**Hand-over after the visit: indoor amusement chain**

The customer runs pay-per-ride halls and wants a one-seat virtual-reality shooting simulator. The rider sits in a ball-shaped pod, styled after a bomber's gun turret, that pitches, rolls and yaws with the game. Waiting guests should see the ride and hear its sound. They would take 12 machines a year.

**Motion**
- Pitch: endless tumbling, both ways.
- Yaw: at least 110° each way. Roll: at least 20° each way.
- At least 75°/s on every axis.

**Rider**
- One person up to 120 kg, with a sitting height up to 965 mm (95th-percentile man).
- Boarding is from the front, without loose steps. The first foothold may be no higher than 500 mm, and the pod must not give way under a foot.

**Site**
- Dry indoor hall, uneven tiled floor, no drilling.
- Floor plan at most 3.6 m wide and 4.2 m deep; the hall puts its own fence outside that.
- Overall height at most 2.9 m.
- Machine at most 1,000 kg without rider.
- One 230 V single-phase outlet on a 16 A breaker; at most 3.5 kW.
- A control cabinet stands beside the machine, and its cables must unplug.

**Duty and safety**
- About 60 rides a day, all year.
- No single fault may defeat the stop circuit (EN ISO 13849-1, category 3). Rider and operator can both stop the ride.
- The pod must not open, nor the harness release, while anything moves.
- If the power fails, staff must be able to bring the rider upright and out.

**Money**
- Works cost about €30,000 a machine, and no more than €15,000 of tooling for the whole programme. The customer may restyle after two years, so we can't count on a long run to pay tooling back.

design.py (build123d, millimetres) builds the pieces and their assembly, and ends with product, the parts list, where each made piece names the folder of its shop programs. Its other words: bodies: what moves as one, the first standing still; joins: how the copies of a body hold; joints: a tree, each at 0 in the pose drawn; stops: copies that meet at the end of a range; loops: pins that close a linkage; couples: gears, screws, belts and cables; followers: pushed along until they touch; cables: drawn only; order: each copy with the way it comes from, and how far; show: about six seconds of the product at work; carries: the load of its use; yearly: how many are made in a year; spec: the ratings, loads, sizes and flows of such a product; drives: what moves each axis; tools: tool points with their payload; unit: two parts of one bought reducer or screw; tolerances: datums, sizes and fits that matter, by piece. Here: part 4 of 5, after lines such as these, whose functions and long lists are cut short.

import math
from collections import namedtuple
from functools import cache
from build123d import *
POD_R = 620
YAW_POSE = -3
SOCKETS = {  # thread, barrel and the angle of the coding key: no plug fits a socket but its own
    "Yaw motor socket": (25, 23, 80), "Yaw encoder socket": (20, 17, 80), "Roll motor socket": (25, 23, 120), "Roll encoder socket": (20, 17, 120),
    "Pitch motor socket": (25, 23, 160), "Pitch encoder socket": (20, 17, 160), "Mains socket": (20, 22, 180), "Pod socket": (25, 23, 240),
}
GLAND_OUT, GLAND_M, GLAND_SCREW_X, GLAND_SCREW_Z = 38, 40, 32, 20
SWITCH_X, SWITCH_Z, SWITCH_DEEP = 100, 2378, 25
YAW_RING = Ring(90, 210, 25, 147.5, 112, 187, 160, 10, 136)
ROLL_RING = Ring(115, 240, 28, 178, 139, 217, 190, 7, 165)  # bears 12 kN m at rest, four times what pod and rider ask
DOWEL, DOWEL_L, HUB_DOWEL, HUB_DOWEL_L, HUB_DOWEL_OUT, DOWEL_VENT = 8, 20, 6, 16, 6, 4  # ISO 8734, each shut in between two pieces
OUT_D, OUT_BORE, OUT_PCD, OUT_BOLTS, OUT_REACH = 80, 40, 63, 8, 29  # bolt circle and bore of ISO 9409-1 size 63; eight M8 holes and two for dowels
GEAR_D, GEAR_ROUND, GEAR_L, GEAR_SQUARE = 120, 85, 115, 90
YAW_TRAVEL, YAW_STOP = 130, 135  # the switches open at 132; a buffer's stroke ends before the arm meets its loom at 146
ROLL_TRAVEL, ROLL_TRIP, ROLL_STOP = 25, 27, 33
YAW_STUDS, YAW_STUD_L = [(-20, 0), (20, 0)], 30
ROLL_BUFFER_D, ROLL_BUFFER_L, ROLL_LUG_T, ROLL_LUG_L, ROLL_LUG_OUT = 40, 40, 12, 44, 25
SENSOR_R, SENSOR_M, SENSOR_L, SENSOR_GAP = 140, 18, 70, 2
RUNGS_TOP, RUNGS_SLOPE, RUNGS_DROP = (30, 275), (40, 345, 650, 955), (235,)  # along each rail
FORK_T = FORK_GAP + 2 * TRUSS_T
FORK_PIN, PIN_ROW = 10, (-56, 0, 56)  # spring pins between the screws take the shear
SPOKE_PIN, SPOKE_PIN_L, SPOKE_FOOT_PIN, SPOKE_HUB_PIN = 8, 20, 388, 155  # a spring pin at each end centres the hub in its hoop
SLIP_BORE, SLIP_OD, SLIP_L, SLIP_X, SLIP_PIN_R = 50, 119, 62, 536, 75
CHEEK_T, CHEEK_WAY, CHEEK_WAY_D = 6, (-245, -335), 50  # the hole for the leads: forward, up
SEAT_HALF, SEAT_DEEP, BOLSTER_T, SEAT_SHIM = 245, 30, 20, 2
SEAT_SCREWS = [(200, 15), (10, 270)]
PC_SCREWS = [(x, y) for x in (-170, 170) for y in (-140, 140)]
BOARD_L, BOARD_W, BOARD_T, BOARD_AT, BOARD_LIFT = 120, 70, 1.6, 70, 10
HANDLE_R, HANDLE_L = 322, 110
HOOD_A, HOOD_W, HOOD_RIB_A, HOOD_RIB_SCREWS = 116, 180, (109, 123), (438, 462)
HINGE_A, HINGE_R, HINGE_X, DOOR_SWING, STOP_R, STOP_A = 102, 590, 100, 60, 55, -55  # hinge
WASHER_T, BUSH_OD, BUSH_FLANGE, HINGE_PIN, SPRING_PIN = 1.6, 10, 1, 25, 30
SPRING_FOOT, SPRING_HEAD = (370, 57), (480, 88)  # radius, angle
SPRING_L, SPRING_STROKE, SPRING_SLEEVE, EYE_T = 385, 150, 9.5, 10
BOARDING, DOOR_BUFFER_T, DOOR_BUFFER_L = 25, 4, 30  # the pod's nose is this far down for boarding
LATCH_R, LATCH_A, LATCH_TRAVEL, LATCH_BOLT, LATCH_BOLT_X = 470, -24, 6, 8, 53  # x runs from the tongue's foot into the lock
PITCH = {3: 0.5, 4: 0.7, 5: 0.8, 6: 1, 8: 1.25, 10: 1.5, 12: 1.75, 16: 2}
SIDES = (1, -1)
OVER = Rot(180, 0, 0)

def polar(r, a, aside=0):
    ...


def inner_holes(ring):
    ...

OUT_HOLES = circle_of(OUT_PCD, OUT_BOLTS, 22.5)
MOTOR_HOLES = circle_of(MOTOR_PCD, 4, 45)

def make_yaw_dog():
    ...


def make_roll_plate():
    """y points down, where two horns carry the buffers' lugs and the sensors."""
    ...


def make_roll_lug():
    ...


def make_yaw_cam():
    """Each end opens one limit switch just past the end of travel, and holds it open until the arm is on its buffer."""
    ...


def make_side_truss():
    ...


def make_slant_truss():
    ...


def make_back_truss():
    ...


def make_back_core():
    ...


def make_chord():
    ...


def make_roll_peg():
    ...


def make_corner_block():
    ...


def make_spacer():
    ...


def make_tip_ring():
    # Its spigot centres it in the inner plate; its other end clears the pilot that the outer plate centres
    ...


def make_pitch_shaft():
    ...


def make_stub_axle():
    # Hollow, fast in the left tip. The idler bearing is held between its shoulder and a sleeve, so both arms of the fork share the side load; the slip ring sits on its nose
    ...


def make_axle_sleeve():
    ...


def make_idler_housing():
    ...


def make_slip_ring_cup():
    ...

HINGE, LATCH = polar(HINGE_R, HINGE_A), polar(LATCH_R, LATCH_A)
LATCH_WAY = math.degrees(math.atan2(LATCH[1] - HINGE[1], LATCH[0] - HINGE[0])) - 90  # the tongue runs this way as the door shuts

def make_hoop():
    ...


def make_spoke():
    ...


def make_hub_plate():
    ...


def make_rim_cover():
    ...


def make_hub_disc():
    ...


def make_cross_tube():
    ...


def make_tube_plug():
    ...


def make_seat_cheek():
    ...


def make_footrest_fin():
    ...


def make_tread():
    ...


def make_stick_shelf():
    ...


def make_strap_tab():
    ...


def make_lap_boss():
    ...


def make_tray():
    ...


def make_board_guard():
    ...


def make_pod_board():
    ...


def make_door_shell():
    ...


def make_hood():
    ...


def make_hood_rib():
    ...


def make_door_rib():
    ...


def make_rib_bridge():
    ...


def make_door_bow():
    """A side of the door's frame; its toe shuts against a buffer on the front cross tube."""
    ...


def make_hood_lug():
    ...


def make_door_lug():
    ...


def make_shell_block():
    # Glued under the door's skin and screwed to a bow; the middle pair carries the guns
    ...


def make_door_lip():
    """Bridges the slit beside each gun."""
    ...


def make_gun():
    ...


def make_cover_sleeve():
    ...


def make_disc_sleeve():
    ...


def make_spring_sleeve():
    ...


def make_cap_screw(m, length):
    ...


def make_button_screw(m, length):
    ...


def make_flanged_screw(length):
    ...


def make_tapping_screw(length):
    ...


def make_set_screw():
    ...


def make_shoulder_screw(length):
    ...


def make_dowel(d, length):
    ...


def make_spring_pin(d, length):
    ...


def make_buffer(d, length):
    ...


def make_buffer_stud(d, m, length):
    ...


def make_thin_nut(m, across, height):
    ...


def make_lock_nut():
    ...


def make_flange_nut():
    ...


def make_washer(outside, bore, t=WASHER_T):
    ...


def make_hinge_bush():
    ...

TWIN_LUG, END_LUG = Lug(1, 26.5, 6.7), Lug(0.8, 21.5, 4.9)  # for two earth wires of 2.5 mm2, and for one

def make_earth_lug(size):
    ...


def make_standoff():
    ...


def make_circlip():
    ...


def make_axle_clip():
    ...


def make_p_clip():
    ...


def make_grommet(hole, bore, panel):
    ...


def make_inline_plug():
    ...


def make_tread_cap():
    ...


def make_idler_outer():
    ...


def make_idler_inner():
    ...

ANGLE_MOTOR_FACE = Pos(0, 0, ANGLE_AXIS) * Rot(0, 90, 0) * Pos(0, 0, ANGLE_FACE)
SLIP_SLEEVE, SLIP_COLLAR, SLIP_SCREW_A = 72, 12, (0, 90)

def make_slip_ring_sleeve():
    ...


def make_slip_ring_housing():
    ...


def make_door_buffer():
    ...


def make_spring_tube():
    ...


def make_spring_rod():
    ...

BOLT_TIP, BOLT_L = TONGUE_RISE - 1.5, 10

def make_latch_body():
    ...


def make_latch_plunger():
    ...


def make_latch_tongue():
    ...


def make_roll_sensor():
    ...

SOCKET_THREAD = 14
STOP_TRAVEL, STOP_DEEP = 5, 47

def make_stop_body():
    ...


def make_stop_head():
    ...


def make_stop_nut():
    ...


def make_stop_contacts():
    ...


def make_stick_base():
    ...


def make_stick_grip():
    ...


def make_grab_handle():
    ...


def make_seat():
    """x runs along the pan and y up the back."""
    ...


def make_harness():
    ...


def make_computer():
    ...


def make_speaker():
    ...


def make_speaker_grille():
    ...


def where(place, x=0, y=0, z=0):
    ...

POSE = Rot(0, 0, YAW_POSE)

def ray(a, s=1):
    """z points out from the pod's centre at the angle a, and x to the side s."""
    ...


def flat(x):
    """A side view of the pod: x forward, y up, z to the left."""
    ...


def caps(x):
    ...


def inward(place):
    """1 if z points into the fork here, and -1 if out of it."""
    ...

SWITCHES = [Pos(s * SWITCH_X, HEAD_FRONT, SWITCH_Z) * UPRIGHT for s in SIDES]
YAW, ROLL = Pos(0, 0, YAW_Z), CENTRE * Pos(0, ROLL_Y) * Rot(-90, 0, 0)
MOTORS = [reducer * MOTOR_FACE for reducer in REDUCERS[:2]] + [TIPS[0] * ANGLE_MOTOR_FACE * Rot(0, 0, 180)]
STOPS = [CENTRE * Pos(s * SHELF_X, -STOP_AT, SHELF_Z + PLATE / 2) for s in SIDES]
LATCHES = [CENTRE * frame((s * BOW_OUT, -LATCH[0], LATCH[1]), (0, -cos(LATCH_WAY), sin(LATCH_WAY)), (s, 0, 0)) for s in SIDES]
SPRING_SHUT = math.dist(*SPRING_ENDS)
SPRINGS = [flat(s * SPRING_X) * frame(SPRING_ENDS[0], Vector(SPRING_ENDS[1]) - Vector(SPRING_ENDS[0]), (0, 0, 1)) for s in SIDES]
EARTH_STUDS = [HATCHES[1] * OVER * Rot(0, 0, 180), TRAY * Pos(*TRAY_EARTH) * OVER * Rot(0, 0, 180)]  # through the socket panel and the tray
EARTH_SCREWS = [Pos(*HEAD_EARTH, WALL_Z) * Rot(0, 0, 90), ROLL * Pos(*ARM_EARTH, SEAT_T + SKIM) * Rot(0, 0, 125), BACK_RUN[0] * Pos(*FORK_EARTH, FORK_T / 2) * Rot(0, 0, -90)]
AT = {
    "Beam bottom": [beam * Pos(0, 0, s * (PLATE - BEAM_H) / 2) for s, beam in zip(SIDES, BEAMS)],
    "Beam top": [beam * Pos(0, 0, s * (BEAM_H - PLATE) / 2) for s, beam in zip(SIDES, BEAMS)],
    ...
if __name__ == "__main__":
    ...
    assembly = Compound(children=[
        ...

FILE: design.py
        *[place * make_yaw_dog() for place in AT["Yaw dog"]],  # Yaw dog
        *[place * make_roll_plate() for place in AT["Roll plate"]],  # Roll plate
        *[place * make_roll_lug() for place in AT["Roll lug"]],  # Roll lug
        *[place * make_buffer(ROLL_BUFFER_D, ROLL_BUFFER_L) for place in AT["Roll buffer"]],  # Roll buffer
        *[place * make_buffer_stud(ROLL_BUFFER_D, 8, 23) for place in AT["Roll buffer stud"]],  # Roll buffer stud
        *[place * make_roll_sensor() for place in AT["Roll sensor"]],  # Roll sensor
        *[place * make_thin_nut(SENSOR_M, 24, 4) for place in AT["Sensor nut"]],  # Sensor nut
        *[place * make_yaw_cam() for place in AT["Yaw cam"]],  # Yaw cam
        *[place * make_cap_screw(6, 30) for place in AT["Cam screw"]],  # Cam screw
        *[place * make_cap_screw(8, 45) for place in AT["Arm screw"]],  # Arm screw
        *[place * make_back_truss() for place in AT["Back truss"]],  # Back truss
        *[place * make_slant_truss() for place in AT["Slant truss"]],  # Slant truss
        *[place * make_side_truss() for place in AT["Side truss"]],  # Side truss
        *[place * make_corner_block() for place in AT["Corner block"]],  # Corner block
        *[place * make_spring_pin(FORK_PIN, FORK_T) for place in AT["Fork pin"]],  # Fork pin
        *[place * make_back_core() for place in AT["Back core"]],  # Back core
        *[place * make_spring_pin(FORK_PIN, FORK_T) for place in AT["Core pin"]],  # Core pin
        *[place * make_chord() for place in AT["Chord"]],  # Chord
        *[place * make_spring_pin(FORK_PIN, FORK_T) for place in AT["Chord pin"]],  # Chord pin
        *[place * make_spacer() for place in AT["Spacer"]],  # Spacer
        *[place * make_tip_ring() for place in AT["Drive tip ring"]],  # Drive tip ring
        *[place * make_tip_ring() for place in AT["Idler tip ring"]],  # Idler tip ring
        *[place * make_button_screw(8, 20) for place in AT["Fork screw"]],  # Fork screw
        *[place * make_button_screw(6, 20) for place in AT["Inner tip screw"]],  # Inner tip screw
        *[place * make_cap_screw(6, 30) for place in AT["Outer tip screw"]],  # Outer tip screw
        *[place * make_washer(16, 8.4) for place in AT["Roll washer"]],  # Roll washer
        *[place * make_cap_screw(8, 80) for place in AT["Roll screw"]],  # Roll screw
        *[place * make_roll_peg() for place in AT["Roll peg"]],  # Roll peg
        *[place * make_cap_screw(12, 80) for place in AT["Peg screw"]],  # Peg screw
        *[place * make_p_clip() for place in AT["Cable clip"]],  # Cable clip
        *[place * make_button_screw(6, 12) for place in AT["Clip screw"]],  # Clip screw
        *[place * make_stub_axle() for place in AT["Stub axle"]],  # Stub axle
        *[place * make_axle_sleeve() for place in AT["Axle sleeve"]],  # Axle sleeve
        *[place * make_axle_clip() for place in AT["Axle clip"]],  # Axle clip
        *[place * make_pitch_shaft() for place in AT["Pitch shaft"]],  # Pitch shaft
        *[place * make_dowel(HUB_DOWEL, HUB_DOWEL_L) for place in AT["Hub dowel"]],  # Hub dowel
        *[place * make_idler_housing() for place in AT["Idler housing"]],  # Idler housing
        *[place * make_idler_outer() for place in AT["Idler outer ring"]],  # Idler outer ring
        *[place * make_idler_inner() for place in AT["Idler inner ring"]],  # Idler inner ring
        *[place * make_circlip() for place in AT["Circlip"]],  # Circlip
        *[place * make_washer(16, 8.4) for place in AT["Hub washer"]],  # Hub washer
        *[place * make_cap_screw(8, 20) for place in AT["Hub screw"]],  # Hub screw
        *[place * make_slip_ring_housing() for place in AT["Slip ring housing"]],  # Slip ring housing
        *[place * make_slip_ring_sleeve() for place in AT["Slip ring sleeve"]],  # Slip ring sleeve
        *[place * make_set_screw() for place in AT["Slip ring screw"]],  # Slip ring screw
        *[place * make_shoulder_screw(20) for place in AT["Torque pin"]],  # Torque pin
        *[place * make_slip_ring_cup() for place in AT["Slip ring cup"]],  # Slip ring cup
        *[place * make_flanged_screw(16) for place in AT["Cup screw"]],  # Cup screw
        *[place * make_cross_tube() for place in AT["Cross tube"]],  # Cross tube
        *[place * make_tube_plug() for place in AT["Tube plug"]],  # Tube plug
        *[place * make_seat_cheek() for place in AT["Seat cheek"]],  # Seat cheek
        *[place * make_grommet(CHEEK_WAY_D, CHEEK_WAY_D - 10, CHEEK_T) for place in AT["Cheek grommet"]],  # Cheek grommet
        *[place * make_door_buffer() for place in AT["Door buffer"]],  # Door buffer
        *[place * make_footrest_fin() for place in AT["Footrest fin"]],  # Footrest fin
        *[place * make_tread() for place in AT["Tread"]],  # Tread
        *[place * make_stick_shelf() for place in AT["Stick shelf"]],  # Stick shelf
        *[place * make_strap_tab() for place in AT["Strap tab"]],  # Strap tab
        *[place * make_lap_boss() for place in AT["Lap boss"]],  # Lap boss
        *[place * make_tread_cap() for place in AT["Tread cap"]],  # Tread cap
        *[place * make_tray() for place in AT["Tray"]],  # Tray
        *[place * make_hoop() for place in AT["Hoop"]],  # Hoop
        *[place * make_cap_screw(12, 30) for place in AT["Tube bolt"]],  # Tube bolt
        *[place * make_spoke() for place in AT["Spoke"]],  # Spoke

        *[place * make_cap_screw(8, 25) for place in AT["Spoke foot screw"]],  # Spoke foot screw
        *[place * make_hub_plate() for place in AT["Hub plate"]],  # Hub plate
        *[place * make_cap_screw(8, 25) for place in AT["Spoke hub screw"]],  # Spoke hub screw
        *[place * make_spring_pin(SPOKE_PIN, SPOKE_PIN_L) for place in AT["Spoke foot pin"]],  # Spoke foot pin
        *[place * make_spring_pin(SPOKE_PIN, SPOKE_PIN_L) for place in AT["Spoke hub pin"]],  # Spoke hub pin
        *[place * make_rim_cover() for place in AT["Rim cover"]],  # Rim cover
        *[place * make_cover_sleeve() for place in AT["Cover sleeve"]],  # Cover sleeve
        *[place * make_flanged_screw(45) for place in AT["Cover screw"]],  # Cover screw
        *[place * make_hub_disc() for place in AT["Hub disc"]],  # Hub disc
        *[place * make_disc_sleeve() for place in AT["Disc sleeve"]],  # Disc sleeve
        *[place * make_flanged_screw(30) for place in AT["Disc screw"]],  # Disc screw
        *[place * make_grab_handle() for place in AT["Grab handle"]],  # Grab handle
        *[place * make_cap_screw(8, 25) for place in AT["Handle screw"]],  # Handle screw
        *[place * make_seat() for place in AT["Seat"]],  # Seat
        *[place * make_washer(24, 8.4, SEAT_SHIM) for place in AT["Seat washer"]],  # Seat washer
        *[place * make_button_screw(8, 20) for place in AT["Seat screw"]],  # Seat screw
        *[place * make_harness() for place in AT["Harness"]],  # Harness
        *[place * make_button_screw(10, 20) for place in AT["Anchor bolt"]],  # Anchor bolt
        *[place * make_computer() for place in AT["Computer"]],  # Computer
        *[place * make_button_screw(5, 16) for place in AT["Computer screw"]],  # Computer screw
        *[place * make_standoff() for place in AT["Standoff"]],  # Standoff
        *[place * make_pod_board() for place in AT["Pod board"]],  # Pod board
        *[place * make_cap_screw(3, 6) for place in AT["Board screw"]],  # Board screw
        *[place * make_board_guard() for place in AT["Board guard"]],  # Board guard
        *[place * make_button_screw(4, 6) for place in AT["Guard screw"]],  # Guard screw
        *[place * make_stick_base() for place in AT["Joystick base"]],  # Joystick base
        *[place * make_stick_grip() for place in AT["Joystick grip"]],  # Joystick grip
        *[place * make_button_screw(4, 8) for place in AT["Joystick screw"]],  # Joystick screw
        *[place * make_stop_body() for place in AT["Stop button"]],  # Stop button
        *[place * make_stop_head() for place in AT["Stop button head"]],  # Stop button head
        *[place * make_stop_nut() for place in AT["Stop button nut"]],  # Stop button nut
        *[place * make_stop_contacts() for place in AT["Stop button contacts"]],  # Stop button contacts
        *[place * make_latch_body() for place in AT["Latch body"]],  # Latch body
        *[place * make_latch_plunger() for place in AT["Latch plunger"]],  # Latch plunger
        *[place * make_cap_screw(5, 25) for place in AT["Latch screw"]],  # Latch screw
        *[place * make_hood() for place in AT["Hood"]],  # Hood
        *[place * make_hood_rib() for place in AT["Hood rib"]],  # Hood rib
        *[place * make_hood_lug() for place in AT["Hood lug"]],  # Hood lug
        *[place * make_rib_bridge() for place in AT["Rib bridge"]],  # Rib bridge
        *[place * make_cap_screw(5, 20) for place in AT["Hood screw"]],  # Hood screw
        *[place * make_washer(16, 8.4) for place in AT["Hinge washer"]],  # Hinge washer
        *[place * make_hinge_bush() for place in AT["Hinge bush"]],  # Hinge bush
        *[place * make_shoulder_screw(HINGE_PIN) for place in AT["Hinge screw"]],  # Hinge screw
        *[place * make_washer(12, 6.4) for place in AT["Pin washer"]],  # Pin washer
        *[place * make_lock_nut() for place in AT["Pin nut"]],  # Pin nut
        *[place * make_door_shell() for place in AT["Door shell"]],  # Door shell
        *[place * make_door_rib() for place in AT["Door rib"]],  # Door rib
        *[place * make_door_bow() for place in AT["Door bow"]],  # Door bow
        *[place * make_door_lug() for place in AT["Door lug"]],  # Door lug
        *[place * make_cap_screw(10, 16) for place in AT["Door stop screw"]],  # Door stop screw
        *[place * make_thin_nut(10, 16, 5) for place in AT["Door stop nut"]],  # Door stop nut
        *[place * make_shell_block() for place in AT["Shell block"]],  # Shell block
        *[place * make_tapping_screw(32) for place in AT["Block screw"]],  # Block screw
        *[place * make_door_lip() for place in AT["Door lip"]],  # Door lip
        *[place * make_gun() for place in AT["Gun"]],  # Gun
        *[place * make_tapping_screw(50) for place in AT["Gun screw"]],  # Gun screw
        *[place * make_latch_tongue() for place in AT["Latch tongue"]],  # Latch tongue
        *[place * make_button_screw(5, 12) for place in AT["Tongue screw"]],  # Tongue screw
        *[place * make_spring_tube() for place in AT["Gas spring tube"]],  # Gas spring tube
        *[place * make_spring_rod() for place in AT["Gas spring rod"]],  # Gas spring rod
        *[place * make_spring_sleeve() for place in AT["Spring sleeve"]],  # Spring sleeve
        *[place * make_shoulder_screw(SPRING_PIN) for place in AT["Spring screw"]],  # Spring screw
        *[place * make_earth_lug(TWIN_LUG) for place in AT["Earth lug"]],  # Earth lug
        *[place * make_earth_lug(END_LUG) for place in AT["End earth lug"]],  # End earth lug
        *[place * make_button_screw(6, 12) for place in AT["Earth stud"]],  # Earth stud
        *[place * make_flange_nut() for place in AT["Earth nut"]],  # Earth nut
        *[place * make_cap_screw(6, 10) for place in AT["Earth screw"]],  # Earth screw
        *[place * make_inline_plug() for place in AT["Inline plug"]],  # Inline plug
        *[place * make_speaker() for place in AT["Speaker"]],  # Speaker
        *[place * make_speaker_grille() for place in AT["Speaker grille"]],  # Speaker grille
    ])


# ---------------------------------------------------------------- the product: pieces


def xyz(vector):
    return [round(c, 6) for c in vector]


def thread(is_male, m, start, end, pitch=None):
    return {"male": is_male, "d": m, "pitch": pitch or PITCH[m], "from": xyz(start), "to": xyz(end)}


def male(m, z0, z1, pitch=None):
    return thread(True, m, (0, 0, z0), (0, 0, z1), pitch)


def female(m, points, z0, z1, pitch=None):
    return [thread(False, m, (*p, z0), (*p, z1), pitch) for p in points]


def made(material, finish, *names):
    return {name: {"folder": name.lower().replace(" ", "_"), "material": material, "finish": finish} for name in names}


def unit(name, material, finish, grams, threads=()):
    return {"bought": name, "material": material, "finish": finish, "grams": grams, "threads": list(threads)}


STEEL, ALLOY = "mild steel S235", "aluminium 6061-T6"
BLACK, RED, WHITE = "#17181b paint", "#d8231f paint", "#f3f0e8 plastic"
SERVO = "AC servo motor 1 kW, 80 frame, 220 V 5.5 A, 3.18 N m at 3000 rpm, with 24 V spring brake of 4 N m and absolute encoder"
REDUCER = "planetary flange reducer, size 110, ratio 200, 500 N m rated, 900 N m peak, 550 N m tilting"
ANGLE_REDUCER = "right-angle planetary flange reducer, size 110, ratio 200, 500 N m rated, 900 N m peak, 550 N m tilting"
SLEWING = "bolted crossed roller bearing 90 x 210 x 25, static 76.8 kN"
ROLL_SLEWING = "bolted crossed roller bearing 115 x 240 x 28, static 135 kN"
YAW_BUFFER = "block stop buffer 70 x 25 x 40, cellular polyurethane on a steel plate with two studs M6 x 30"
ROLL_BUFFER = "conical stop buffer 40 x 40, natural rubber on a steel plate with stud M8 x 23"
FORK_SPRING_PIN = "slotted spring pin ISO 8752 10 x 60, heavy duty, 70.16 kN"
SPOKE_SPRING_PIN = "slotted spring pin ISO 8752 8 x 20, heavy duty, 42.76 kN"
IDLER = "self-aligning ball bearing 2210-2RS C3, 50 x 90 x 23"
SLIP_RING = "through-bore slip ring, bore 50, 3 rings 250 V 10 A, 8 rings 2 A and one 100 Mbit Ethernet channel"
SOCKET_INSERTS = (*[kind.format(coding) for coding in "ABC" for kind in ("M23 power, 8 poles, 630 V 30 A, coding {}", "M17 signal, 17 poles, 60 V, coding {}")],
                  "7/8 inch mains inlet, 3 poles, 250 V 12 A", "M23 hybrid, 8 poles and Ethernet, 50 V")
LIMIT_SWITCH = "limit switch with roller plunger, 2 NC with positive opening, 24 V 2 A, opens at 2, travel 6"
JOYSTICK = "hall-effect joystick, three axes, sprung to its centre, with trigger, 5 V"
STOP_BUTTON = "emergency stop, mushroom head 40, hole 22.3, 2 NC, 24 V 3 A"
GUARD_LOCK = "guard-locking safety switch 110 x 40 x 24, holds 1 kN, locked by spring, freed by a 24 V 0.2 A solenoid or a key, 2 NC that close only when shut and locked"
GAS_SPRING = "gas spring with eyes 8/18, stroke 150, length 385, 300 N"
SPEAKER = "floor-standing loudspeaker, 8 ohm 80 W"
OUTPUT_THREADS = female(8, OUT_HOLES, -OUT_REACH, 17 - OUT_REACH)

PIECES = {
    **made(STEEL, BLACK, "Beam bottom", "Beam top", "Beam outer wall", "Beam inner wall", "Beam heel", "Beam nose", "Bolt pad", "Foot boss", "Nose tie", "Leg sole",
           "Leg side", "Leg belly", "Leg back", "Leg flange", "Hatch cover", "Socket panel", "Head floor", "Head wall", "Head end", "Lid post", "Lid", "Spout",
           "Gland plate", "Yaw lug", "Top rail", "Sloping rail", "Drop rail", "Rung", "Rail cap", "Yaw plate", "Yaw dog", "Roll plate", "Roll lug", "Cross tube", "Tube plug", "Seat cheek", "Footrest fin",
           "Tread", "Stick shelf", "Strap tab", "Lap boss", "Tray", "Board guard"),
    **made("steel C45", "blackened steel", "Drive hub", "Roll hub", "Roll peg", "Stub axle", "Axle sleeve", "Pitch shaft", "Idler housing"),
    **made(ALLOY, "aluminium", "Yaw cam", "Spacer", "Cover sleeve", "Disc sleeve", "Spring sleeve"),
    **made(ALLOY, BLACK, "Back truss", "Slant truss", "Side truss", "Corner block", "Back core", "Chord", "Hoop", "Hub plate"),
    **made(ALLOY, "#f2c21a paint", "Deck", "Deck rib"),
    **made("PA12", "black plastic", "Slip ring cup", "Gun"),
    **made("aluminium A356", RED, "Spoke"),
    **made("ABS", WHITE, "Rim cover", "Hub disc", "Hood", "Door shell", "Shell block", "Door lip"),
    **made("FR4", "green plastic", "Pod board"),
    **made(ALLOY, "white paint", "Hood rib", "Hood lug", "Rib bridge", "Door rib", "Door bow", "Door lug"),
    "Drive tip ring": {"folder": "tip_ring", "material": ALLOY, "finish": "aluminium"},
    "Idler tip ring": {"folder": "tip_ring", "material": ALLOY, "finish": "black anodised aluminium"},
    "Levelling foot": unit("low levelling foot M16 x 40, steel base 70, 1500 kg", "steel", "blackened steel", 310, [male(16, 0, 40)]),
    "Nose bolt": {"bought": "ISO4762 M12x25", "finish": "blackened steel"},
    "Deck screw": {"bought": "ISO7380 M4x8", "finish": "stainless steel"},
    "Sole bolt": {"bought": "ISO4762 M16x40", "finish": "blackened steel"},
    "Hatch screw": {"bought": "ISO7380 M4x6", "finish": "blackened steel"},
    **{name: unit(f"circular connector socket {insert}, panel mount M{m} x 1.5", "zinc", "nickel", 62 if m == 25 else 40, [male(m, 0, -SOCKET_THREAD, 1.5)])
       for (name, (m, _, _)), insert in zip(SOCKETS.items(), SOCKET_INSERTS)},
    "Socket nut": unit("lock nut M25 x 1.5", "brass", "nickel", 12, female(25, [(0, 0)], 0, 5, 1.5)),
    "Small socket nut": unit("lock nut M20 x 1.5", "brass", "nickel", 6, female(20, [(0, 0)], 0, 4, 1.5)),
    "Wing screw": unit("wing grip with a steel stud M4 x 8", "PA6", "black plastic", 4, [male(4, 0, -8)]),
    "Joint bolt": {"bought": "ISO4762 M12x25", "finish": "blackened steel"},
    "Yaw buffer": unit(YAW_BUFFER, "foam", "black rubber", 32),
    "Yaw buffer stud": unit(YAW_BUFFER, "steel", "zinc steel", 54, [thread(True, 6, (*p, 0), (*p, -YAW_STUD_L)) for p in YAW_STUDS]),
    "Yaw buffer nut": {"bought": "ISO7040 M6"},
    "Gland screw": {"bought": "ISO7380 M4x6", "finish": "blackened steel"},
    "Loom gland": unit("cable gland M40 x 1.5 with strain relief, slit insert for seven cables with their plugs on", "PA6", "black plastic", 42, [male(GLAND_M, 0, 10, 1.5)]),
    "Gland nut": unit("lock nut M40 x 1.5", "PA6", "black plastic", 5, female(GLAND_M, [(0, 0)], 0, 6, 1.5)),
    "Grommet": unit("grommet for a hole of 10, panel 4, cable 4", "rubber EPDM", "black rubber", 0.6),
    "Lid screw": {"bought": "ISO7380 M6x12", "finish": "blackened steel"},
    "Limit switch": unit(LIMIT_SWITCH, "zinc", "aluminium", 150),
    "Limit switch plunger": unit(LIMIT_SWITCH, "steel", "stainless steel", 35),
    "Switch screw": {"bought": "ISO4762 M4x30", "finish": "zinc steel"},
    "Bearing outer ring": unit(SLEWING, "bearing steel", "ground steel", 3041),
    "Bearing inner ring": unit(SLEWING, "bearing steel", "ground steel", 1859, female(8, inner_holes(YAW_RING), YAW_RING.width, 0)),
    "Outer ring screw": {"bought": "ISO4762 M8x30", "finish": "blackened steel"},
    "Roll bearing outer ring": unit(ROLL_SLEWING, "bearing steel", "ground steel", 3971),
    "Roll bearing inner ring": unit(ROLL_SLEWING, "bearing steel", "ground steel", 2829, female(8, inner_holes(ROLL_RING), ROLL_RING.width, 0)),
    "Roll bearing screw": {"bought": "ISO4762 M8x35", "finish": "blackened steel"},
    "Output dowel": unit("dowel ISO 8734 type A, 8 m6 x 20, both ends chamfered", "hardened steel, 60 HRC", "ground steel", 7.9),
    "Hub dowel": unit("dowel ISO 8734 type A, 6 m6 x 16, both ends chamfered", "hardened steel, 60 HRC", "ground steel", 3.6),
    "Output screw": {"bought": "ISO4762 M8x40", "finish": "blackened steel"},
    "Reducer case": unit(REDUCER, "steel", "stainless steel", 5200),
    "Reducer adapter": unit(REDUCER, "aluminium", "black paint", 500, female(6, MOTOR_HOLES, GEAR_L, GEAR_L - 15)),
    "Reducer output": unit(REDUCER, "steel", "ground steel", 1700, OUTPUT_THREADS),
    "Reducer input": unit(REDUCER, "steel", "ground steel", 300),
    "Reducer screw": {"bought": "ISO4762 M6x20", "finish": "blackened steel"},
    "Angle reducer case": unit(ANGLE_REDUCER, "steel", "stainless steel", 5200),
    "Angle reducer head": unit(ANGLE_REDUCER, "aluminium", "black paint", 2500, [thread(False, 6, where(ANGLE_MOTOR_FACE, *p), where(ANGLE_MOTOR_FACE, *p, -15)) for p in MOTOR_HOLES]),
    "Angle reducer output": unit(ANGLE_REDUCER, "steel", "ground steel", 1900, OUTPUT_THREADS),
    "Angle reducer input": unit(ANGLE_REDUCER, "steel", "ground steel", 250),
    "Servo stator": unit(SERVO, "aluminium", "black paint", 2000),
    "Servo brake": unit(SERVO, "steel", "black paint", 700),
    "Servo rotor": unit(SERVO, "steel", "ground steel", 900),
    "Yaw servo encoder": unit(SERVO, "aluminium", "aluminium", 200),
    "Servo encoder": unit(SERVO, "aluminium", "black paint", 200),
    "Motor screw": {"bought": "ISO4762 M6x20", "finish": "blackened steel"},
    "Loom grommet": unit("oval grommet for a slot 66 x 34, panel 4, for a bundle of 26", "rubber EPDM", "black rubber", 13),
    "Roll buffer": unit(ROLL_BUFFER, "rubber NR", "black rubber", 47),
    "Roll buffer stud": unit(ROLL_BUFFER, "steel", "zinc steel", 23, [male(8, 0, -23)]),
    "Roll sensor": unit("fail-safe inductive sensor M18 x 1, 70 long, range 8 mm, 3 on aluminium, 24 V, two outputs that are on while it sees no metal", "brass", "nickel", 70, [male(SENSOR_M, 0, SENSOR_L, 1)]),
    "Sensor nut": unit("lock nut M18 x 1", "brass", "nickel", 8, female(SENSOR_M, [(0, 0)], 0, 4, 1)),
    "Cam screw": {"bought": "ISO4762 M6x30", "finish": "blackened steel"},
    "Arm screw": {"bought": "ISO4762 M8x45", "finish": "blackened steel"},
    **{name: unit(FORK_SPRING_PIN, "spring steel", "blackened steel", 22) for name in ("Fork pin", "Core pin", "Chord pin")},
    "Fork screw": {"bought": "ISO7380 M8x20", "finish": "stainless steel"},
    "Inner tip screw": {"bought": "ISO7380 M6x20", "finish": "stainless steel"},
    "Outer tip screw": {"bought": "ISO4762 M6x30", "finish": "blackened steel"},
    "Roll washer": {"bought": "ISO7089 M8"},
    "Roll screw": {"bought": "ISO4762 M8x80", "finish": "zinc steel"},
    "Peg screw": {"bought": "ISO4762 M12x80", "finish": "blackened steel"},
    "Cable clip": unit("cable clip, rubber-lined, for a bundle of 20, M6", "steel", "black rubber", 16),
    "Clip screw": {"bought": "ISO7380 M6x12", "finish": "stainless steel"},
    "Idler outer ring": unit(IDLER, "bearing steel", "ground steel", 260),
    "Idler inner ring": unit(IDLER, "bearing steel", "ground steel", 310),
    "Circlip": unit("bore circlip DIN 472 90 x 3, groove 93.5 x 3.15", "spring steel", "blackened steel", 33),
    "Axle clip": unit("shaft circlip DIN 471 50 x 2, groove 47 x 2.15", "spring steel", "blackened steel", 10),
    "Hub washer": {"bought": "ISO7089 M8"},
    "Hub screw": {"bought": "ISO4762 M8x20", "finish": "blackened steel"},
    "Slip ring housing": unit(SLIP_RING, "aluminium", "aluminium", 900),
    "Slip ring sleeve": unit(SLIP_RING, "aluminium", "black paint", 500, [thread(False, 5, (*polar(SLIP_SLEEVE / 2, a), SLIP_L + SLIP_COLLAR / 2), (*polar(SLIP_BORE / 2, a), SLIP_L + SLIP_COLLAR / 2)) for a in SLIP_SCREW_A]),
    "Slip ring screw": {"bought": "ISO4026 M5x8"},
    "Torque pin": unit("shoulder screw 8 x 20, M6, ISO 7379, 12.9", "alloy steel", "blackened steel", 15.1, [male(6, -2.6, -11)]),
    "Cup screw": unit("flanged button screw M6 x 16, ISO 7380-2", "stainless steel", "stainless steel", 5.5, [male(6, 0, -16)]),
    "Tread cap": unit("ribbed end plug for tube 25 x 2", "TPE", "black plastic", 3),
    "Cheek grommet": unit("grommet for a hole of 50, panel 6, bore 40", "rubber EPDM", "black rubber", 9),
    "Door buffer": unit("rubber sleeve 37 x 46, 30 long, stretched on", "rubber EPDM", "black rubber", 18),
    "Tube bolt": {"bought": "ISO4762 M12x30", "finish": "blackened steel"},
    "Spoke foot screw": {"bought": "ISO4762 M8x25", "finish": "zinc steel"},
    "Spoke hub screw": {"bought": "ISO4762 M8x25", "finish": "zinc steel"},
    **{name: unit(SPOKE_SPRING_PIN, "spring steel", "blackened steel", 4.6) for name in ("Spoke foot pin", "Spoke hub pin")},
    "Cover screw": unit("flanged button screw M6 x 45, ISO 7380-2", "stainless steel", "stainless steel", 11.5, [male(6, 0, -45)]),
    "Disc screw": unit("flanged button screw M6 x 30, ISO 7380-2", "stainless steel", "stainless steel", 8.5, [male(6, 0, -30)]),
    "Grab handle": unit("bow handle, 110 between centres, M8", "aluminium", "black paint", 105, female(8, [(0, s * HANDLE_L / 2) for s in SIDES], 0, 18)),
    "Handle screw": {"bought": "ISO4762 M8x25", "finish": "zinc steel"},
    "Seat": unit("bucket seat with headrest and harness slots, 490 wide, 450 at the hips, side mounts M8, for 120 kg", "glass laminate", "black fabric", 8500, [thread(False, 8, (*p, s * SEAT_HALF), (*p, s * (SEAT_HALF - 18))) for p in SEAT_SCREWS for s in SIDES]),
    "Seat washer": unit("large washer ISO7093 M8, 24 x 2", "steel", "zinc steel", 6.2),
    "Seat screw": {"bought": "ISO7380 M8x20", "finish": "stainless steel"},
    "Harness": unit("four-point ride harness, 50 mm webbing, anchors M10; its buckle is locked by spring, freed by a 24 V 0.2 A solenoid or a key, and has 2 NC", "fabric", "#f0761c fabric", 1600),
    "Anchor bolt": {"bought": "ISO7380 M10x20", "finish": "blackened steel"},
    "Computer": unit("game computer 230 V 450 W, fused, with its fans, case 400 x 320 x 108", "steel", "black paint", 7000, female(5, PC_SCREWS, 0, 15)),
    "Computer screw": {"bought": "ISO7380 M5x16", "finish": "stainless steel"},
    "Standoff": unit("brass board pillar M3, 10 high", "brass", "brass", 2.2, [male(3, 0, -6)] + female(3, [(0, 0)], BOARD_LIFT, BOARD_LIFT - 6)),
    "Board screw": {"bought": "ISO4762 M3x6", "finish": "zinc steel"},
    "Guard screw": {"bought": "ISO7380 M4x6", "finish": "stainless steel"},
    "Joystick base": unit(JOYSTICK, "PA6", "black plastic", 160),
    "Joystick grip": unit(JOYSTICK, "PA6", "black plastic", 140),
    "Joystick screw": {"bought": "ISO7380 M4x8", "finish": "stainless steel"},
    "Stop button": unit(STOP_BUTTON, "PA6", "black plastic", 14, [male(22, -0.5, -13, 1.5)]),
    "Stop button head": unit(STOP_BUTTON, "PA6", "red plastic", 14),
    "Stop button nut": unit(STOP_BUTTON, "PA6", "grey plastic", 4, female(22, [(0, 0)], 0, 6, 1.5)),
    "Stop button contacts": unit(STOP_BUTTON, "PA6", "grey plastic", 28),
    "Latch body": unit(GUARD_LOCK, "zinc", "black paint", 330),
    "Latch plunger": unit(GUARD_LOCK, "steel", "stainless steel", 5),
    "Latch screw": {"bought": "ISO4762 M5x25", "finish": "zinc steel"},
    "Hood screw": {"bought": "ISO4762 M5x20", "finish": "zinc steel"},
    "Hinge washer": {"bought": "NYLON M8"},
    "Hinge bush": unit("flanged composite bush 8 x 10 x 9.5, flange 15", "mild steel strip with sintered bronze and PTFE lining", "tin-plated steel", 2.75),
    "Hinge screw": unit("shoulder screw 8 x 25, M6, ISO 7379, 12.9", "alloy steel", "blackened steel", 17, [male(6, -2.6, -11)]),
    "Pin washer": {"bought": "ISO7089 M6"},
    "Pin nut": {"bought": "ISO7040 M6"},
    "Door stop screw": {"bought": "ISO4762 M10x16", "finish": "zinc steel"},
    "Door stop nut": {"bought": "ISO4035 M10"},
    "Block screw": {"bought": "TAPPING 4.8x32"},
    "Gun screw": {"bought": "TAPPING 4.8x50"},
    "Latch tongue": unit("cranked tongue 16 x 3 for a guard-locking safety switch", "stainless steel", "stainless steel", 32),
    "Tongue screw": {"bought": "ISO7380 M5x12", "finish": "stainless steel"},
    "Gas spring tube": unit(GAS_SPRING, "steel", "black paint", 145),
    "Gas spring rod": unit(GAS_SPRING, "steel", "chrome", 96),
    "Spring screw": unit("shoulder screw 8 x 30, M6, ISO 7379, 12.9", "alloy steel", "blackened steel", 19, [male(6, -2.6, -11)]),
    "Earth lug": unit("crimp ring terminal M6, yellow, 4-6 mm2, for two earth wires", "copper", "tin", 2),
    "End earth lug": unit("crimp ring terminal M6, blue, 1.5-2.5 mm2, for one earth wire", "copper", "tin", 1.2),
    "Earth stud": {"bought": "ISO7380 M6x12", "finish": "blackened steel"},
    "Earth nut": unit("serrated flange nut M6, class 8, zinc plated, DIN 6923", "steel", "zinc steel", 3.8, female(6, [(0, 0)], 0, 6)),
    "Earth screw": {"bought": "ISO4762 M6x10", "finish": "blackened steel"},
    "Inline plug": unit("inline plug and socket with latch and coding pins, up to 15 crimp contacts, 250 V 9 A", "PA6", "white plastic", 16),
    "Speaker": unit(SPEAKER, "MDF", "oak", 8500),
    "Speaker grille": unit(SPEAKER, "MDF", "black fabric", 300),
}

# ---------------------------------------------------------------- the product: bodies and joins

ALL, RIGHT, LEFT = (0, 1), (0, 2), (1, 2)  # shares of a piece's copies
YAWS, ROLLS, PITCHES = HINGES, SPRING_HEADS, SPRING_FEET = (0, 3), (1, 3), (2, 3)
ON_FORK, ON_POD = (0, 5, 4), (4, 5)
HANDS = {"right": RIGHT, "left": LEFT}


def copies(*names, share=ALL):
    """The copies in share k of n, or in a run of such shares."""
    k, n, run = (*share, 1)[:3]
    return [f"{name}-{i + 1}" for name in names for i in range(k * len(AT[name]) // n, (k + run) * len(AT[name]) // n)]


def each(how, first, *others):
    """Joins the copies of one piece to those of others that have the same share."""
    return [[a, b, how] for other in others for n in [min(len(AT[first]), len(AT[other]))] for k in range(n) for a in copies(first, share=(k, n)) for b in copies(other, share=(k, n))]


def every(how, first, second):
    return [[a, b, how] for a in first for b in second]


MOTOR_CASE = ("Servo stator", "Servo brake")
ARM = ("Bearing inner ring", "Drive hub", "Top rail", "Sloping rail", "Drop rail", "Rung", "Rail cap", "Loom grommet", "Yaw plate", "Yaw dog", "Roll plate", "Roll lug", "Roll buffer", "Roll buffer stud", "Roll sensor",
       "Sensor nut", "Yaw cam", "Cam screw", "Arm screw", "Roll bearing outer ring", "Roll bearing screw")
FORK = ("Roll bearing inner ring", "Roll hub", "Back truss", "Slant truss", "Side truss", "Corner block", "Fork pin", "Back core", "Core pin", "Chord", "Chord pin", "Spacer", "Drive tip ring", "Idler tip ring", "Fork screw",
        "Inner tip screw", "Outer tip screw", "Roll washer", "Roll screw", "Roll peg", "Peg screw", "Stub axle", "Axle sleeve", "Axle clip", "Idler inner ring", "Slip ring sleeve", "Slip ring screw", "Angle reducer case", "Angle reducer head")
POD = ("Angle reducer output", "Pitch shaft", "Hub dowel", "Slip ring cup", "Cup screw", "Idler housing", "Idler outer ring", "Circlip", "Hub washer", "Hub screw", "Slip ring housing", "Torque pin", "Cross tube", "Tube plug",
       "Seat cheek", "Cheek grommet", "Door buffer", "Footrest fin", "Tread", "Tread cap", "Stick shelf", "Strap tab", "Lap boss", "Tray", "Hoop", "Tube bolt", "Spoke", "Spoke foot screw", "Spoke foot pin", "Hub plate",
       "Spoke hub screw", "Spoke hub pin", "Rim cover", "Cover sleeve", "Cover screw", "Hub disc", "Disc sleeve", "Disc screw", "Grab handle", "Handle screw", "Seat", "Seat washer", "Seat screw", "Harness", "Anchor bolt",
       "Computer", "Computer screw", "Standoff", "Pod board", "Board screw", "Board guard", "Guard screw", "Joystick base", "Joystick screw", "Stop button", "Stop button nut", "Stop button contacts", "Latch body",
       "Latch screw", "Hood", "Hood rib", "Hood lug", "Hood screw", "Hinge washer", "Hinge screw")
DOOR = ("Door shell", "Door rib", "Door bow", "Door lug", "Hinge bush", "Door stop screw", "Door stop nut", "Shell block", "Block screw", "Door lip", "Gun", "Gun screw", "Latch tongue", "Tongue screw")
PIN_NUTS, CLIP_PARTS = ("Pin washer", "Pin nut"), ("Cable clip", "Clip screw")
DRIVE_IN, DRIVE_OUT = ("Reducer case", "Reducer adapter", "Reducer screw"), ("Output dowel", "Output screw")

BODIES = {
    "frame": copies("Head floor"),
    "arm": (copies(*ARM) + copies(*DRIVE_OUT, share=YAWS) + copies(*DRIVE_IN, share=(1, 2)) + copies(*MOTOR_CASE, "Motor screw", share=ROLLS) + copies("Inline plug", share=(3, 6))
            + ["Reducer output-1", "Servo encoder-1", "Earth lug-3", "Earth screw-2"]),
    "fork": (copies(*FORK) + copies(*CLIP_PARTS, share=ON_FORK) + copies(*DRIVE_OUT, share=ROLLS) + copies(*MOTOR_CASE, "Motor screw", share=PITCHES) + copies("Inline plug", share=(2, 3))
             + ["Reducer output-2", "Servo encoder-2", "End earth lug-1", "Earth screw-3"]),
    "pod": (copies(*POD) + copies(*DRIVE_OUT, share=PITCHES) + copies("Rib bridge", share=(0, 2)) + copies("Spring sleeve", "Spring screw", share=(1, 2)) + copies(*PIN_NUTS, share=HINGES)
            + copies(*PIN_NUTS, share=SPRING_FEET) + copies(*CLIP_PARTS, share=ON_POD) + ["End earth lug-2", "Earth stud-2", "Earth nut-2"]),
    "door": copies(*DOOR) + copies("Rib bridge", share=(1, 2)) + copies("Spring sleeve", "Spring screw", share=(0, 2)) + copies(*PIN_NUTS, share=SPRING_HEADS),
    "yaw rotor": ["Servo rotor-1", "Reducer input-1"],
    "roll rotor": ["Servo rotor-2", "Reducer input-2"],
    "pitch rotor": ["Servo rotor-3", "Angle reducer input-1"],
    **{f"{hand} {body}": copies(piece, share=share) for hand, share in HANDS.items()
       for body, piece in (("latch", "Latch plunger"), ("spring", "Gas spring tube"), ("spring rod", "Gas spring rod"), ("stick", "Joystick grip"), ("stop", "Stop button head"), ("limit", "Limit switch plunger"))},
}

RUNG_RAILS = ["Top rail"] * len(RUNGS_TOP) + ["Sloping rail"] * len(RUNGS_SLOPE) + ["Drop rail"] * len(RUNGS_DROP)
PINNED = [plates for k in range(4) for plates in (copies("Back truss") if k < 2 else copies("Side truss")[k % 2::2], copies("Slant truss")[k % 2::2])]  # at each column
# Cap screws are class 12.9. Machine screws that have no lock nut go in with medium threadlocker, except at the earth lugs and the plastic covers
JOINS = [
    *each("weld", "Beam bottom", "Beam outer wall", "Beam inner wall", "Beam heel", "Beam nose", "Foot boss"),
    *each("weld", "Beam top", "Beam outer wall", "Beam inner wall", "Beam heel", "Beam nose", "Bolt pad"),
    *each("weld", "Leg side", "Leg belly", "Leg back", "Leg sole", "Leg flange"),
    *each("weld", "Leg flange", "Leg belly", "Leg back"),
    *each("weld", "Deck", "Deck rib"),
    *each("weld", "Head floor", "Head wall", "Head end", "Lid post", "Yaw lug"),
    *each("weld", "Head wall", "Head end"),
    *each("weld", "Spout", "Lid"),
    *each("snap", "Grommet", "Head wall"),
    *[join for axis in ("Yaw", "Roll") for join in each("glue", f"{axis} buffer", f"{axis} buffer stud")],  # bonded by the buffer's maker
    *each("weld", "Sloping rail", "Top rail", "Drop rail"),
    *each("weld", "Yaw plate", "Top rail", "Yaw dog"),
    *each("weld", "Roll plate", "Drop rail", "Roll lug"),
    *[join for share, output in zip((YAWS, ROLLS, PITCHES), copies("Reducer output", "Angle reducer output")) for join in every("press", copies("Output dowel", share=share), [output])],
    *[weld for rung, rails in zip(copies("Rung"), RUNG_RAILS) for weld in every("weld", [rung], copies(rails))],
    *[[cap, tube, "weld"] for cap, tube in zip(copies("Rail cap"), copies("Top rail", "Drop rail"))],
    *[[grommet, cap, "snap"] for grommet, cap in zip(copies("Loom grommet"), copies("Rail cap")[1::2])],
    *each("press", "Fork pin", "Corner block"),
    *[[pin, plate, "press"] for k, pin in enumerate(copies("Fork pin")) for plate in PINNED[k // len(PIN_ROW)]],
    *every("press", copies("Core pin"), copies("Back core", "Back truss")),
    *each("press", "Chord pin", "Chord"),
    *[join for k, share in enumerate(HANDS.values()) for join in every("press", copies("Chord pin", share=share), copies("Slant truss")[k::2])],
    *each("press", "Hub dowel", "Pitch shaft"),
    *each("press", "Spoke foot pin", "Spoke", "Hoop"),
    *each("press", "Spoke hub pin", "Spoke", "Hub plate"),
    *every("weld", copies("Cross tube"), copies("Seat cheek")),
    *[[plug, tube, "weld"] for plug, tube in zip(copies("Tube plug"), 2 * copies("Cross tube"))],
    *every("weld", copies("Footrest fin"), ["Cross tube-1"] + copies("Tread")),
    *every("weld", copies("Strap tab"), ["Cross tube-4"]),
    *each("weld", "Seat cheek", "Stick shelf", "Lap boss", "Tray"),
    *each("snap", "Cheek grommet", "Seat cheek"),
    *every("press", copies("Door buffer"), ["Cross tube-1"]),
    *[[cap, tube, "press"] for cap, tube in zip(copies("Tread cap"), 2 * copies("Tread"))],
    *every("weld", copies("Hood lug"), ["Hood rib-1"]),
    *every("weld", copies("Door lug"), ["Door rib-1"]),
    *every("weld", copies("Door rib"), copies("Door bow") + copies("Rib bridge", share=(1, 2))),
    *every("weld", copies("Hood rib"), copies("Rib bridge", share=(0, 2))),
    *each("press", "Hinge bush", "Door lug"),
    *each("press", "Idler outer ring", "Idler housing"),
    *each("snap", "Circlip", "Idler housing"),
    *each("snap", "Axle clip", "Stub axle"),
    # Skins to ribs: elastic polyurethane glue on primed faces, with spacer beads that keep the line. ABS to ABS: two-part acrylic glue
    *each("glue", "Hood", "Hood rib"),
    *each("glue", "Door shell", "Door rib", "Shell block", "Door lip"),
]

# ---------------------------------------------------------------- the product: motion

YAW_RANGE = [-YAW_TRAVEL - YAW_POSE, YAW_TRAVEL - YAW_POSE]  # the loom and the switches on the head's front allow no more
ROLL_RANGE = [-ROLL_TRAVEL, ROLL_TRAVEL]  # set by the tilt that pod and rider put on the pitch reducer's output
MOTOR_NM, MOTOR_RPM, EFFICIENCY, GEAR_RATED, GEAR_PEAK = 3.18, 3000, 0.9, 500, 900
AXES = ("yaw", "roll", "pitch")
PARKED = {"yaw": 0, "roll": 0, "pitch": BOARDING}
UNLOCKED = {"right latch": LATCH_TRAVEL, "left latch": LATCH_TRAVEL}


def joint(name, kind, on, moves, place, **more):
    return {"name": name, "type": kind, "on": on, "moves": moves, "at": xyz(place.position), "axis": xyz(Plane(place).z_dir), **more}


JOINTS_TREE = [
    joint("yaw", "hinge", "frame", "arm", YAW * Pos(0, 0, -YAW_RING.width / 2), range=YAW_RANGE),
    joint("roll", "hinge", "arm", "fork", ROLL * Pos(0, 0, -ROLL_RING.width / 2), range=ROLL_RANGE),
    joint("pitch", "hinge", "fork", "pod", caps(0)[0]),
    *[joint(f"{axis} rotor", "hinge", on, f"{axis} rotor", motor) for axis, on, motor in zip(AXES, ("frame", "arm", "fork"), MOTORS)],
    joint("door", "hinge", "pod", "door", flat(0) * Pos(*HINGE), range=[0, DOOR_SWING], after={"pitch": BOARDING, **UNLOCKED}, holds_by=["Latch plunger-1", "Latch tongue-1"]),
]
for k, hand in enumerate(HANDS):
    JOINTS_TREE += [
        joint(f"{hand} latch", "slide", "pod", f"{hand} latch", LATCHES[k] * Pos(LATCH_BOLT_X - LATCH_BOLT / 2, 0, BOLT_TIP + BOLT_L), range=[0, LATCH_TRAVEL], holds_by=[f"Latch plunger-{k + 1}", f"Latch body-{k + 1}"]),
        joint(f"{hand} spring", "hinge", "door", f"{hand} spring", SPRINGS[k]),
        joint(f"{hand} spring rod", "slide", f"{hand} spring", f"{hand} spring rod", SPRINGS[k] * Rot(0, 90, 0), range=[round(SPRING_L - SPRING_STROKE - SPRING_SHUT, 1), round(SPRING_L - SPRING_SHUT, 1)]),
        joint(f"{hand} stick", "ball", "pod", f"{hand} stick", AT["Joystick grip"][k], range={"tilt": [-18, 18], "lean": [-18, 18], "turn": [-18, 18]}, holds_by=[f"Joystick grip-{k + 1}", f"Joystick base-{k + 1}"]),
        joint(f"{hand} stop", "slide", "pod", f"{hand} stop", STOPS[k] * OVER, range=[0, STOP_TRAVEL], holds_by=[f"Stop button head-{k + 1}", f"Stop button-{k + 1}"]),
        joint(f"{hand} limit", "slide", "frame", f"{hand} limit", SWITCHES[k] * Pos(0, -50, SWITCH_DEEP / 2) * Rot(-90, 0, 0), range=[0, 6]),
    ]

# ---------------------------------------------------------------- the product: order of assembly

OUT, IN, FORWARD, BACK, TO_RIGHT, TO_LEFT = (0, 0, 1), (0, 0, -1), (0, -1, 0), (0, 1, 0), (1, 0, 0), (-1, 0, 0)


def fit(name, travel, share=ALL, way=OUT, unit_of=()):
    """The steps that bring a piece's copies in along one of its own directions, with the other parts of its unit."""
    steps = {}
    for copy in copies(name, share=share):
        k = int(copy.split("-")[-1]) - 1
        direction = where(AT[name][k], *(way(AT[name][k]) if callable(way) else way)) - where(AT[name][k])
        steps.setdefault(tuple(c + 0.0 for c in xyz(direction)), []).extend([copy] + [f"{part}-{k + 1}" for part in unit_of])
    return [{"put": names, "from": list(direction), "travel": travel} for direction, names in steps.items()]


def bring(names, direction, travel):
    return [{"put": names, "from": xyz(direction), "travel": travel}]


def posed(direction):
    return where(POSE, *direction)


ARM_RIGHT, ARM_LEFT, ARM_FORWARD = posed(TO_RIGHT), posed(TO_LEFT), posed(FORWARD)


def group(name, *steps):
    return [{"group": name, "steps": [step for part in steps for step in part]}]


def beam_steps(hand, share):
    down = (0, 0, 1 - 2 * share[0])
    return group(f"{hand} beam", fit("Beam bottom", 10, share), fit("Foot boss", 100, share), fit("Beam outer wall", 120, share, down), fit("Beam inner wall", 120, share, down), fit("Beam heel", 30, share),
                 group(f"{hand} beam top", fit("Beam top", 10, share), fit("Bolt pad", 30, share, IN)), bring([f"@{hand} beam top"], OUT, 40), fit("Beam nose", 30, share), fit("Levelling foot", 50, share, IN))


def leg_steps(hand, share):
    first = 2 * share[0]
    return group(f"{hand} leg", fit("Leg sole", 10, share), fit("Leg side", 50, (first, 4), IN), fit("Leg belly", 300, share, FORWARD), fit("Leg back", 300, share, FORWARD),
                 fit("Leg side", 50, (first + 1, 4)), fit("Leg flange", 30, share, IN))


def servo_steps(share, encoder):
    return bring(copies(*MOTOR_CASE, "Servo rotor", share=share) + [encoder], Plane(MOTORS[share[0]]).z_dir, 50) + fit("Motor screw", 600, share)


def drive_steps(k, encoder, outer, inner, screws, hub):
    share = (k, 2)
    return (fit("Reducer case", 200, share, unit_of=("Reducer adapter", "Reducer output", "Reducer input")) + fit("Reducer screw", 130, share) + servo_steps((k, 3), encoder)
            + fit("Output dowel", 30, (k, 3), IN) + fit(outer, 50, unit_of=(inner,)) + fit(screws, 40) + fit(hub, 40, way=IN) + fit("Output screw", 45, (k, 3)))


def into_fork(names, travel, side, share=ALL):
    """From inside the fork (1), or from outside it (-1)."""
    return [step for name in names for step in fit(name, travel, share, lambda place: (0, 0, side * inward(place)))]


def side_steps(hand, share, outward):
    pressed = group("idler", fit("Idler housing", 10), fit("Idler outer ring", 40, unit_of=("Idler inner ring",)), fit("Circlip", 20))
    idler = pressed + bring(["@idler"], outward, 40) + fit("Hub washer", 15, LEFT) + fit("Hub screw", 30, LEFT) if share == LEFT else []
    return group(f"{hand} side", fit("Hoop", 10, share), fit("Spoke", 30, share, TO_RIGHT), fit("Spoke foot pin", 25, share), fit("Spoke foot screw", 30, share), fit("Hub plate", 30, share),
                 fit("Spoke hub pin", 25, share), fit("Spoke hub screw", 30, share), idler, fit("Grab handle", 30, share), fit("Handle screw", 30, share),
                 fit("Latch body", 30, share, IN, unit_of=("Latch plunger",)), fit("Latch screw", 30, share)) + bring([f"@{hand} side"], outward, 120)


def through_door(names, inward):
    """In through the open front of the pod, then out to a hub."""
    return [{"put": names, "path": [xyz(ARM_RIGHT * inward), xyz(ARM_FORWARD * 2 * POD_R)]}]


def earth_screw(k, lug):
    return bring([lug], Plane(EARTH_SCREWS[k]).z_dir, 15) + fit("Earth screw", 20, (k, 3))


def earth_stud(k, lug):
    return fit("Earth stud", 20, (k, 2)) + bring([lug], Plane(EARTH_STUDS[k]).z_dir, 15) + fit("Earth nut", 15, (k, 2))


def round_corner(name, share, travel, a, further=150):
    """In at the pod angle a (from inside, if further is negative), then along the piece's own axis."""
    return [{"put": step["put"], "path": [xyz(Vector(step["from"]) * travel), xyz(Plane(ray(a)).z_dir * further)]} for step in fit(name, travel, share)]


TRUSSES, INNER_COLUMNS, INNER_POSTS = ("Back truss", "Slant truss", "Side truss"), (0, 14, 4), (4, 14, 3)  # shares of the fork's screws
CRADLE = group("cradle", bring(["Cross tube-1"], OUT, 10), bring(["Footrest fin-2"], ARM_LEFT, 350), bring(["Footrest fin-3"], ARM_RIGHT, 350), bring(["Footrest fin-1"], ARM_LEFT, 200),
               bring(["Footrest fin-4"], ARM_RIGHT, 200), bring(["Seat cheek-1"], ARM_RIGHT, 200), bring(["Seat cheek-2"], ARM_LEFT, 200), bring(copies("Cross tube")[1:], ARM_RIGHT, 780),
               bring(copies("Tread"), ARM_RIGHT, 480), fit("Tube plug", 30), fit("Stick shelf", 40, way=BACK), fit("Strap tab", 30, way=BACK), fit("Lap boss", 20), fit("Tray", 30))
COCKPIT = [*fit("Tread cap", 20), *fit("Cheek grommet", 15), *fit("Door buffer", 60), *earth_stud(1, "End earth lug-2"), *fit("Computer", 30), *fit("Computer screw", 25),
           *fit("Standoff", 15), *fit("Pod board", 15), *fit("Board screw", 15), *fit("Board guard", 30), *fit("Guard screw", 15),
           *bring(["Seat-1"], Plane(ray(60)).z_dir, 500), *bring(copies("Seat washer"), OUT, 120), *fit("Seat screw", 25), {"put": ["Harness-1"], "in_place": "threaded"}, *fit("Anchor bolt", 20),
           *fit("Joystick base", 60, unit_of=("Joystick grip",)), *fit("Joystick screw", 15), *fit("Stop button", 25, unit_of=("Stop button head",)), *fit("Stop button nut", 15),
           *fit("Stop button contacts", 15, way=IN)]
ORDER = [
    *fit("Nose tie", 10),
    *[step for hand, share in HANDS.items() for step in beam_steps(hand, share) + bring([f"@{hand} beam"], BACK, 50)],
    *fit("Nose bolt", 40),
    *group("deck", fit("Deck", 10), fit("Deck rib", 30, way=IN)),
    *bring(["@deck"], OUT, 100),
    *fit("Deck screw", 20),
    *[step for hand, share in HANDS.items() for step in leg_steps(hand, share) + bring([f"@{hand} leg"], OUT, 200)],
    *fit("Sole bolt", 300),
    *group("head", fit("Head floor", 10), fit("Head wall", 130), fit("Head end", 130, way=BACK), fit("Lid post", 200), fit("Yaw lug", 30, way=FORWARD),
           fit("Yaw buffer", 35, unit_of=("Yaw buffer stud",)), fit("Yaw buffer nut", 12)),
    *bring(["@head"], FORWARD, 400),
    *fit("Joint bolt", 30),
    *earth_screw(0, "Earth lug-2"),
    *drive_steps(0, "Yaw servo encoder-1", "Bearing outer ring", "Bearing inner ring", "Outer ring screw", "Drive hub"),
    *group("arm", fit("Yaw plate", 10), bring(["Top rail-1"], ARM_RIGHT, 30), bring(["Top rail-2"], ARM_LEFT, 30), fit("Sloping rail", 60, way=TO_RIGHT), fit("Drop rail", 60, way=TO_RIGHT),
           fit("Rung", 100, way=FORWARD), fit("Rail cap", 20), fit("Yaw dog", 30, way=BACK), fit("Roll plate", 30, way=IN), fit("Roll lug", 30), fit("Loom grommet", 12), earth_screw(1, "Earth lug-3"),
           fit("Yaw cam", 30), fit("Cam screw", 40), fit("Roll buffer", 30, unit_of=("Roll buffer stud",)), fit("Roll sensor", 60), fit("Sensor nut", 35),
           drive_steps(1, "Servo encoder-1", "Roll bearing outer ring", "Roll bearing inner ring", "Roll bearing screw", "Roll hub")),
    *bring(["@arm"], IN, 60),
    *fit("Arm screw", 120),

    *group("fork", fit("Corner block", 10), into_fork(TRUSSES, 20, 1, (0, 2)), fit("Fork screw", 30, INNER_COLUMNS), into_fork(("Back core", "Chord", "Spacer", "Drive tip ring", "Idler tip ring"), 60, -1),
           fit("Fork screw", 30, INNER_POSTS), fit("Inner tip screw", 30), into_fork(TRUSSES, 20, -1, (1, 2)), fit("Fork pin", 65), fit("Core pin", 65), fit("Chord pin", 65), fit("Fork screw", 30, (1, 2)),
           fit("Roll peg", 30), fit("Peg screw", 90), earth_screw(2, "End earth lug-1"), fit("Cable clip", 30, ON_FORK), fit("Clip screw", 20, ON_FORK)),
    *bring(["@fork"], ARM_FORWARD, 60),
    *fit("Roll washer", 15),
    *fit("Roll screw", 90),
    *group("hood", fit("Hood rib", 10), fit("Rib bridge", 60, (0, 2), BACK), fit("Hood lug", 40, way=TO_LEFT), fit("Hood", 200)),
    # The tube bolts are tightened with a mandrel through both hub plates, which lines them up
    *group("pod", CRADLE, bring(["@cradle"], OUT, 10), COCKPIT, side_steps("right", RIGHT, ARM_RIGHT), side_steps("left", LEFT, ARM_LEFT), fit("Tube bolt", 40),
           bring(["@hood"], Plane(ray(HOOD_A)).z_dir, 200), fit("Hood screw", 30), fit("Cover sleeve", 40), fit("Rim cover", 200), fit("Cover screw", 50),
           fit("Disc sleeve", 20), fit("Hub disc", 80), fit("Disc screw", 40)),
    *bring(["@pod"], ARM_FORWARD, 900),
    *fit("Stub axle", 240),
    *group("pitch gear", fit("Angle reducer case", 10, unit_of=("Angle reducer head", "Angle reducer output", "Angle reducer input")), fit("Output dowel", 30, PITCHES, IN),
           fit("Pitch shaft", 30, way=IN), fit("Output screw", 110, PITCHES), fit("Hub dowel", 20, way=IN)),
    *bring(["@pitch gear"], ARM_RIGHT, 140),
    *fit("Outer tip screw", 250),
    *through_door(copies("Hub washer", share=RIGHT), -300),
    *through_door(copies("Hub screw", share=RIGHT), -300),
    *servo_steps(PITCHES, "Servo encoder-2"),
    *through_door(["Axle sleeve-1"], 300),
    *through_door(["Axle clip-1"], 300),
    *through_door(["Slip ring housing-1", "Slip ring sleeve-1"], 300),
    *fit("Slip ring screw", 20),
    *through_door(["Torque pin-1"], 300),
    *[step for copy in copies(*CLIP_PARTS, share=ON_POD) for step in through_door([copy], 220)],
    *through_door(["Slip ring cup-1"], 190),
    *through_door(copies("Cup screw"), 190),
    *group("door", fit("Door rib", 10), fit("Door bow", 60, way=TO_RIGHT), fit("Rib bridge", 60, (1, 2), BACK), fit("Door lug", 40, way=TO_RIGHT), fit("Hinge bush", 12), fit("Shell block", 30, way=TO_LEFT), fit("Block screw", 40), fit("Door shell", 700),
           fit("Door lip", 30, way=FORWARD), fit("Gun", 150), fit("Gun screw", 60), fit("Latch tongue", 15), fit("Tongue screw", 15),
           fit("Spring sleeve", 15, (0, 2)), fit("Gas spring tube", 40, way=FORWARD, unit_of=("Gas spring rod",)), fit("Spring screw", 45, (0, 2)), fit("Pin washer", 12, SPRING_HEADS), fit("Pin nut", 12, SPRING_HEADS)),
    *fit("Hinge washer", 15, (0, 2)),
    {"put": ["@door"], "path": [xyz(Plane(ray(LATCH_WAY + 180)).z_dir * 45), xyz(Plane(ray(20)).z_dir * 700)],
     "aside": {bolt: xyz(Plane(lock).z_dir * LATCH_TRAVEL) for bolt, lock in zip(copies("Latch plunger"), LATCHES)}},
    *fit("Hinge washer", 15, (1, 2)),
    *fit("Hinge screw", 40),
    *[step for name in PIN_NUTS for step in round_corner(name, HINGES, 15, HINGE_A)],
    *bring(copies("Spring sleeve", share=(1, 2)), Plane(ray(SPRING_FOOT[1])).z_dir * -1, 250),
    *round_corner("Spring screw", (1, 2), 80, SPRING_FOOT[1], -250),
    *[step for name in PIN_NUTS for step in round_corner(name, SPRING_FEET, 12, SPRING_FOOT[1], -150)],
    *round_corner("Door stop screw", ALL, 40, HINGE_A),
    *round_corner("Door stop nut", ALL, 12, HINGE_A),
    *fit("Grommet", 12),
    *fit("Limit switch", 30, unit_of=("Limit switch plunger",)),
    *fit("Switch screw", 40),
    *bring(copies("Inline plug", share=(0, 2)), OUT, 200),
    *bring(copies("Inline plug", share=(1, 2)), IN, 200),
    *group("lid", fit("Lid", 10), bring(["Spout-1"], FORWARD, 30)),
    *bring(["@lid"], OUT, 220),
    *fit("Lid screw", 20),
    *group("gland", fit("Gland plate", 10), fit("Loom gland", 20, way=IN), fit("Gland nut", 12)),
    *bring(["@gland"], IN, 40),
    *fit("Gland screw", 15),
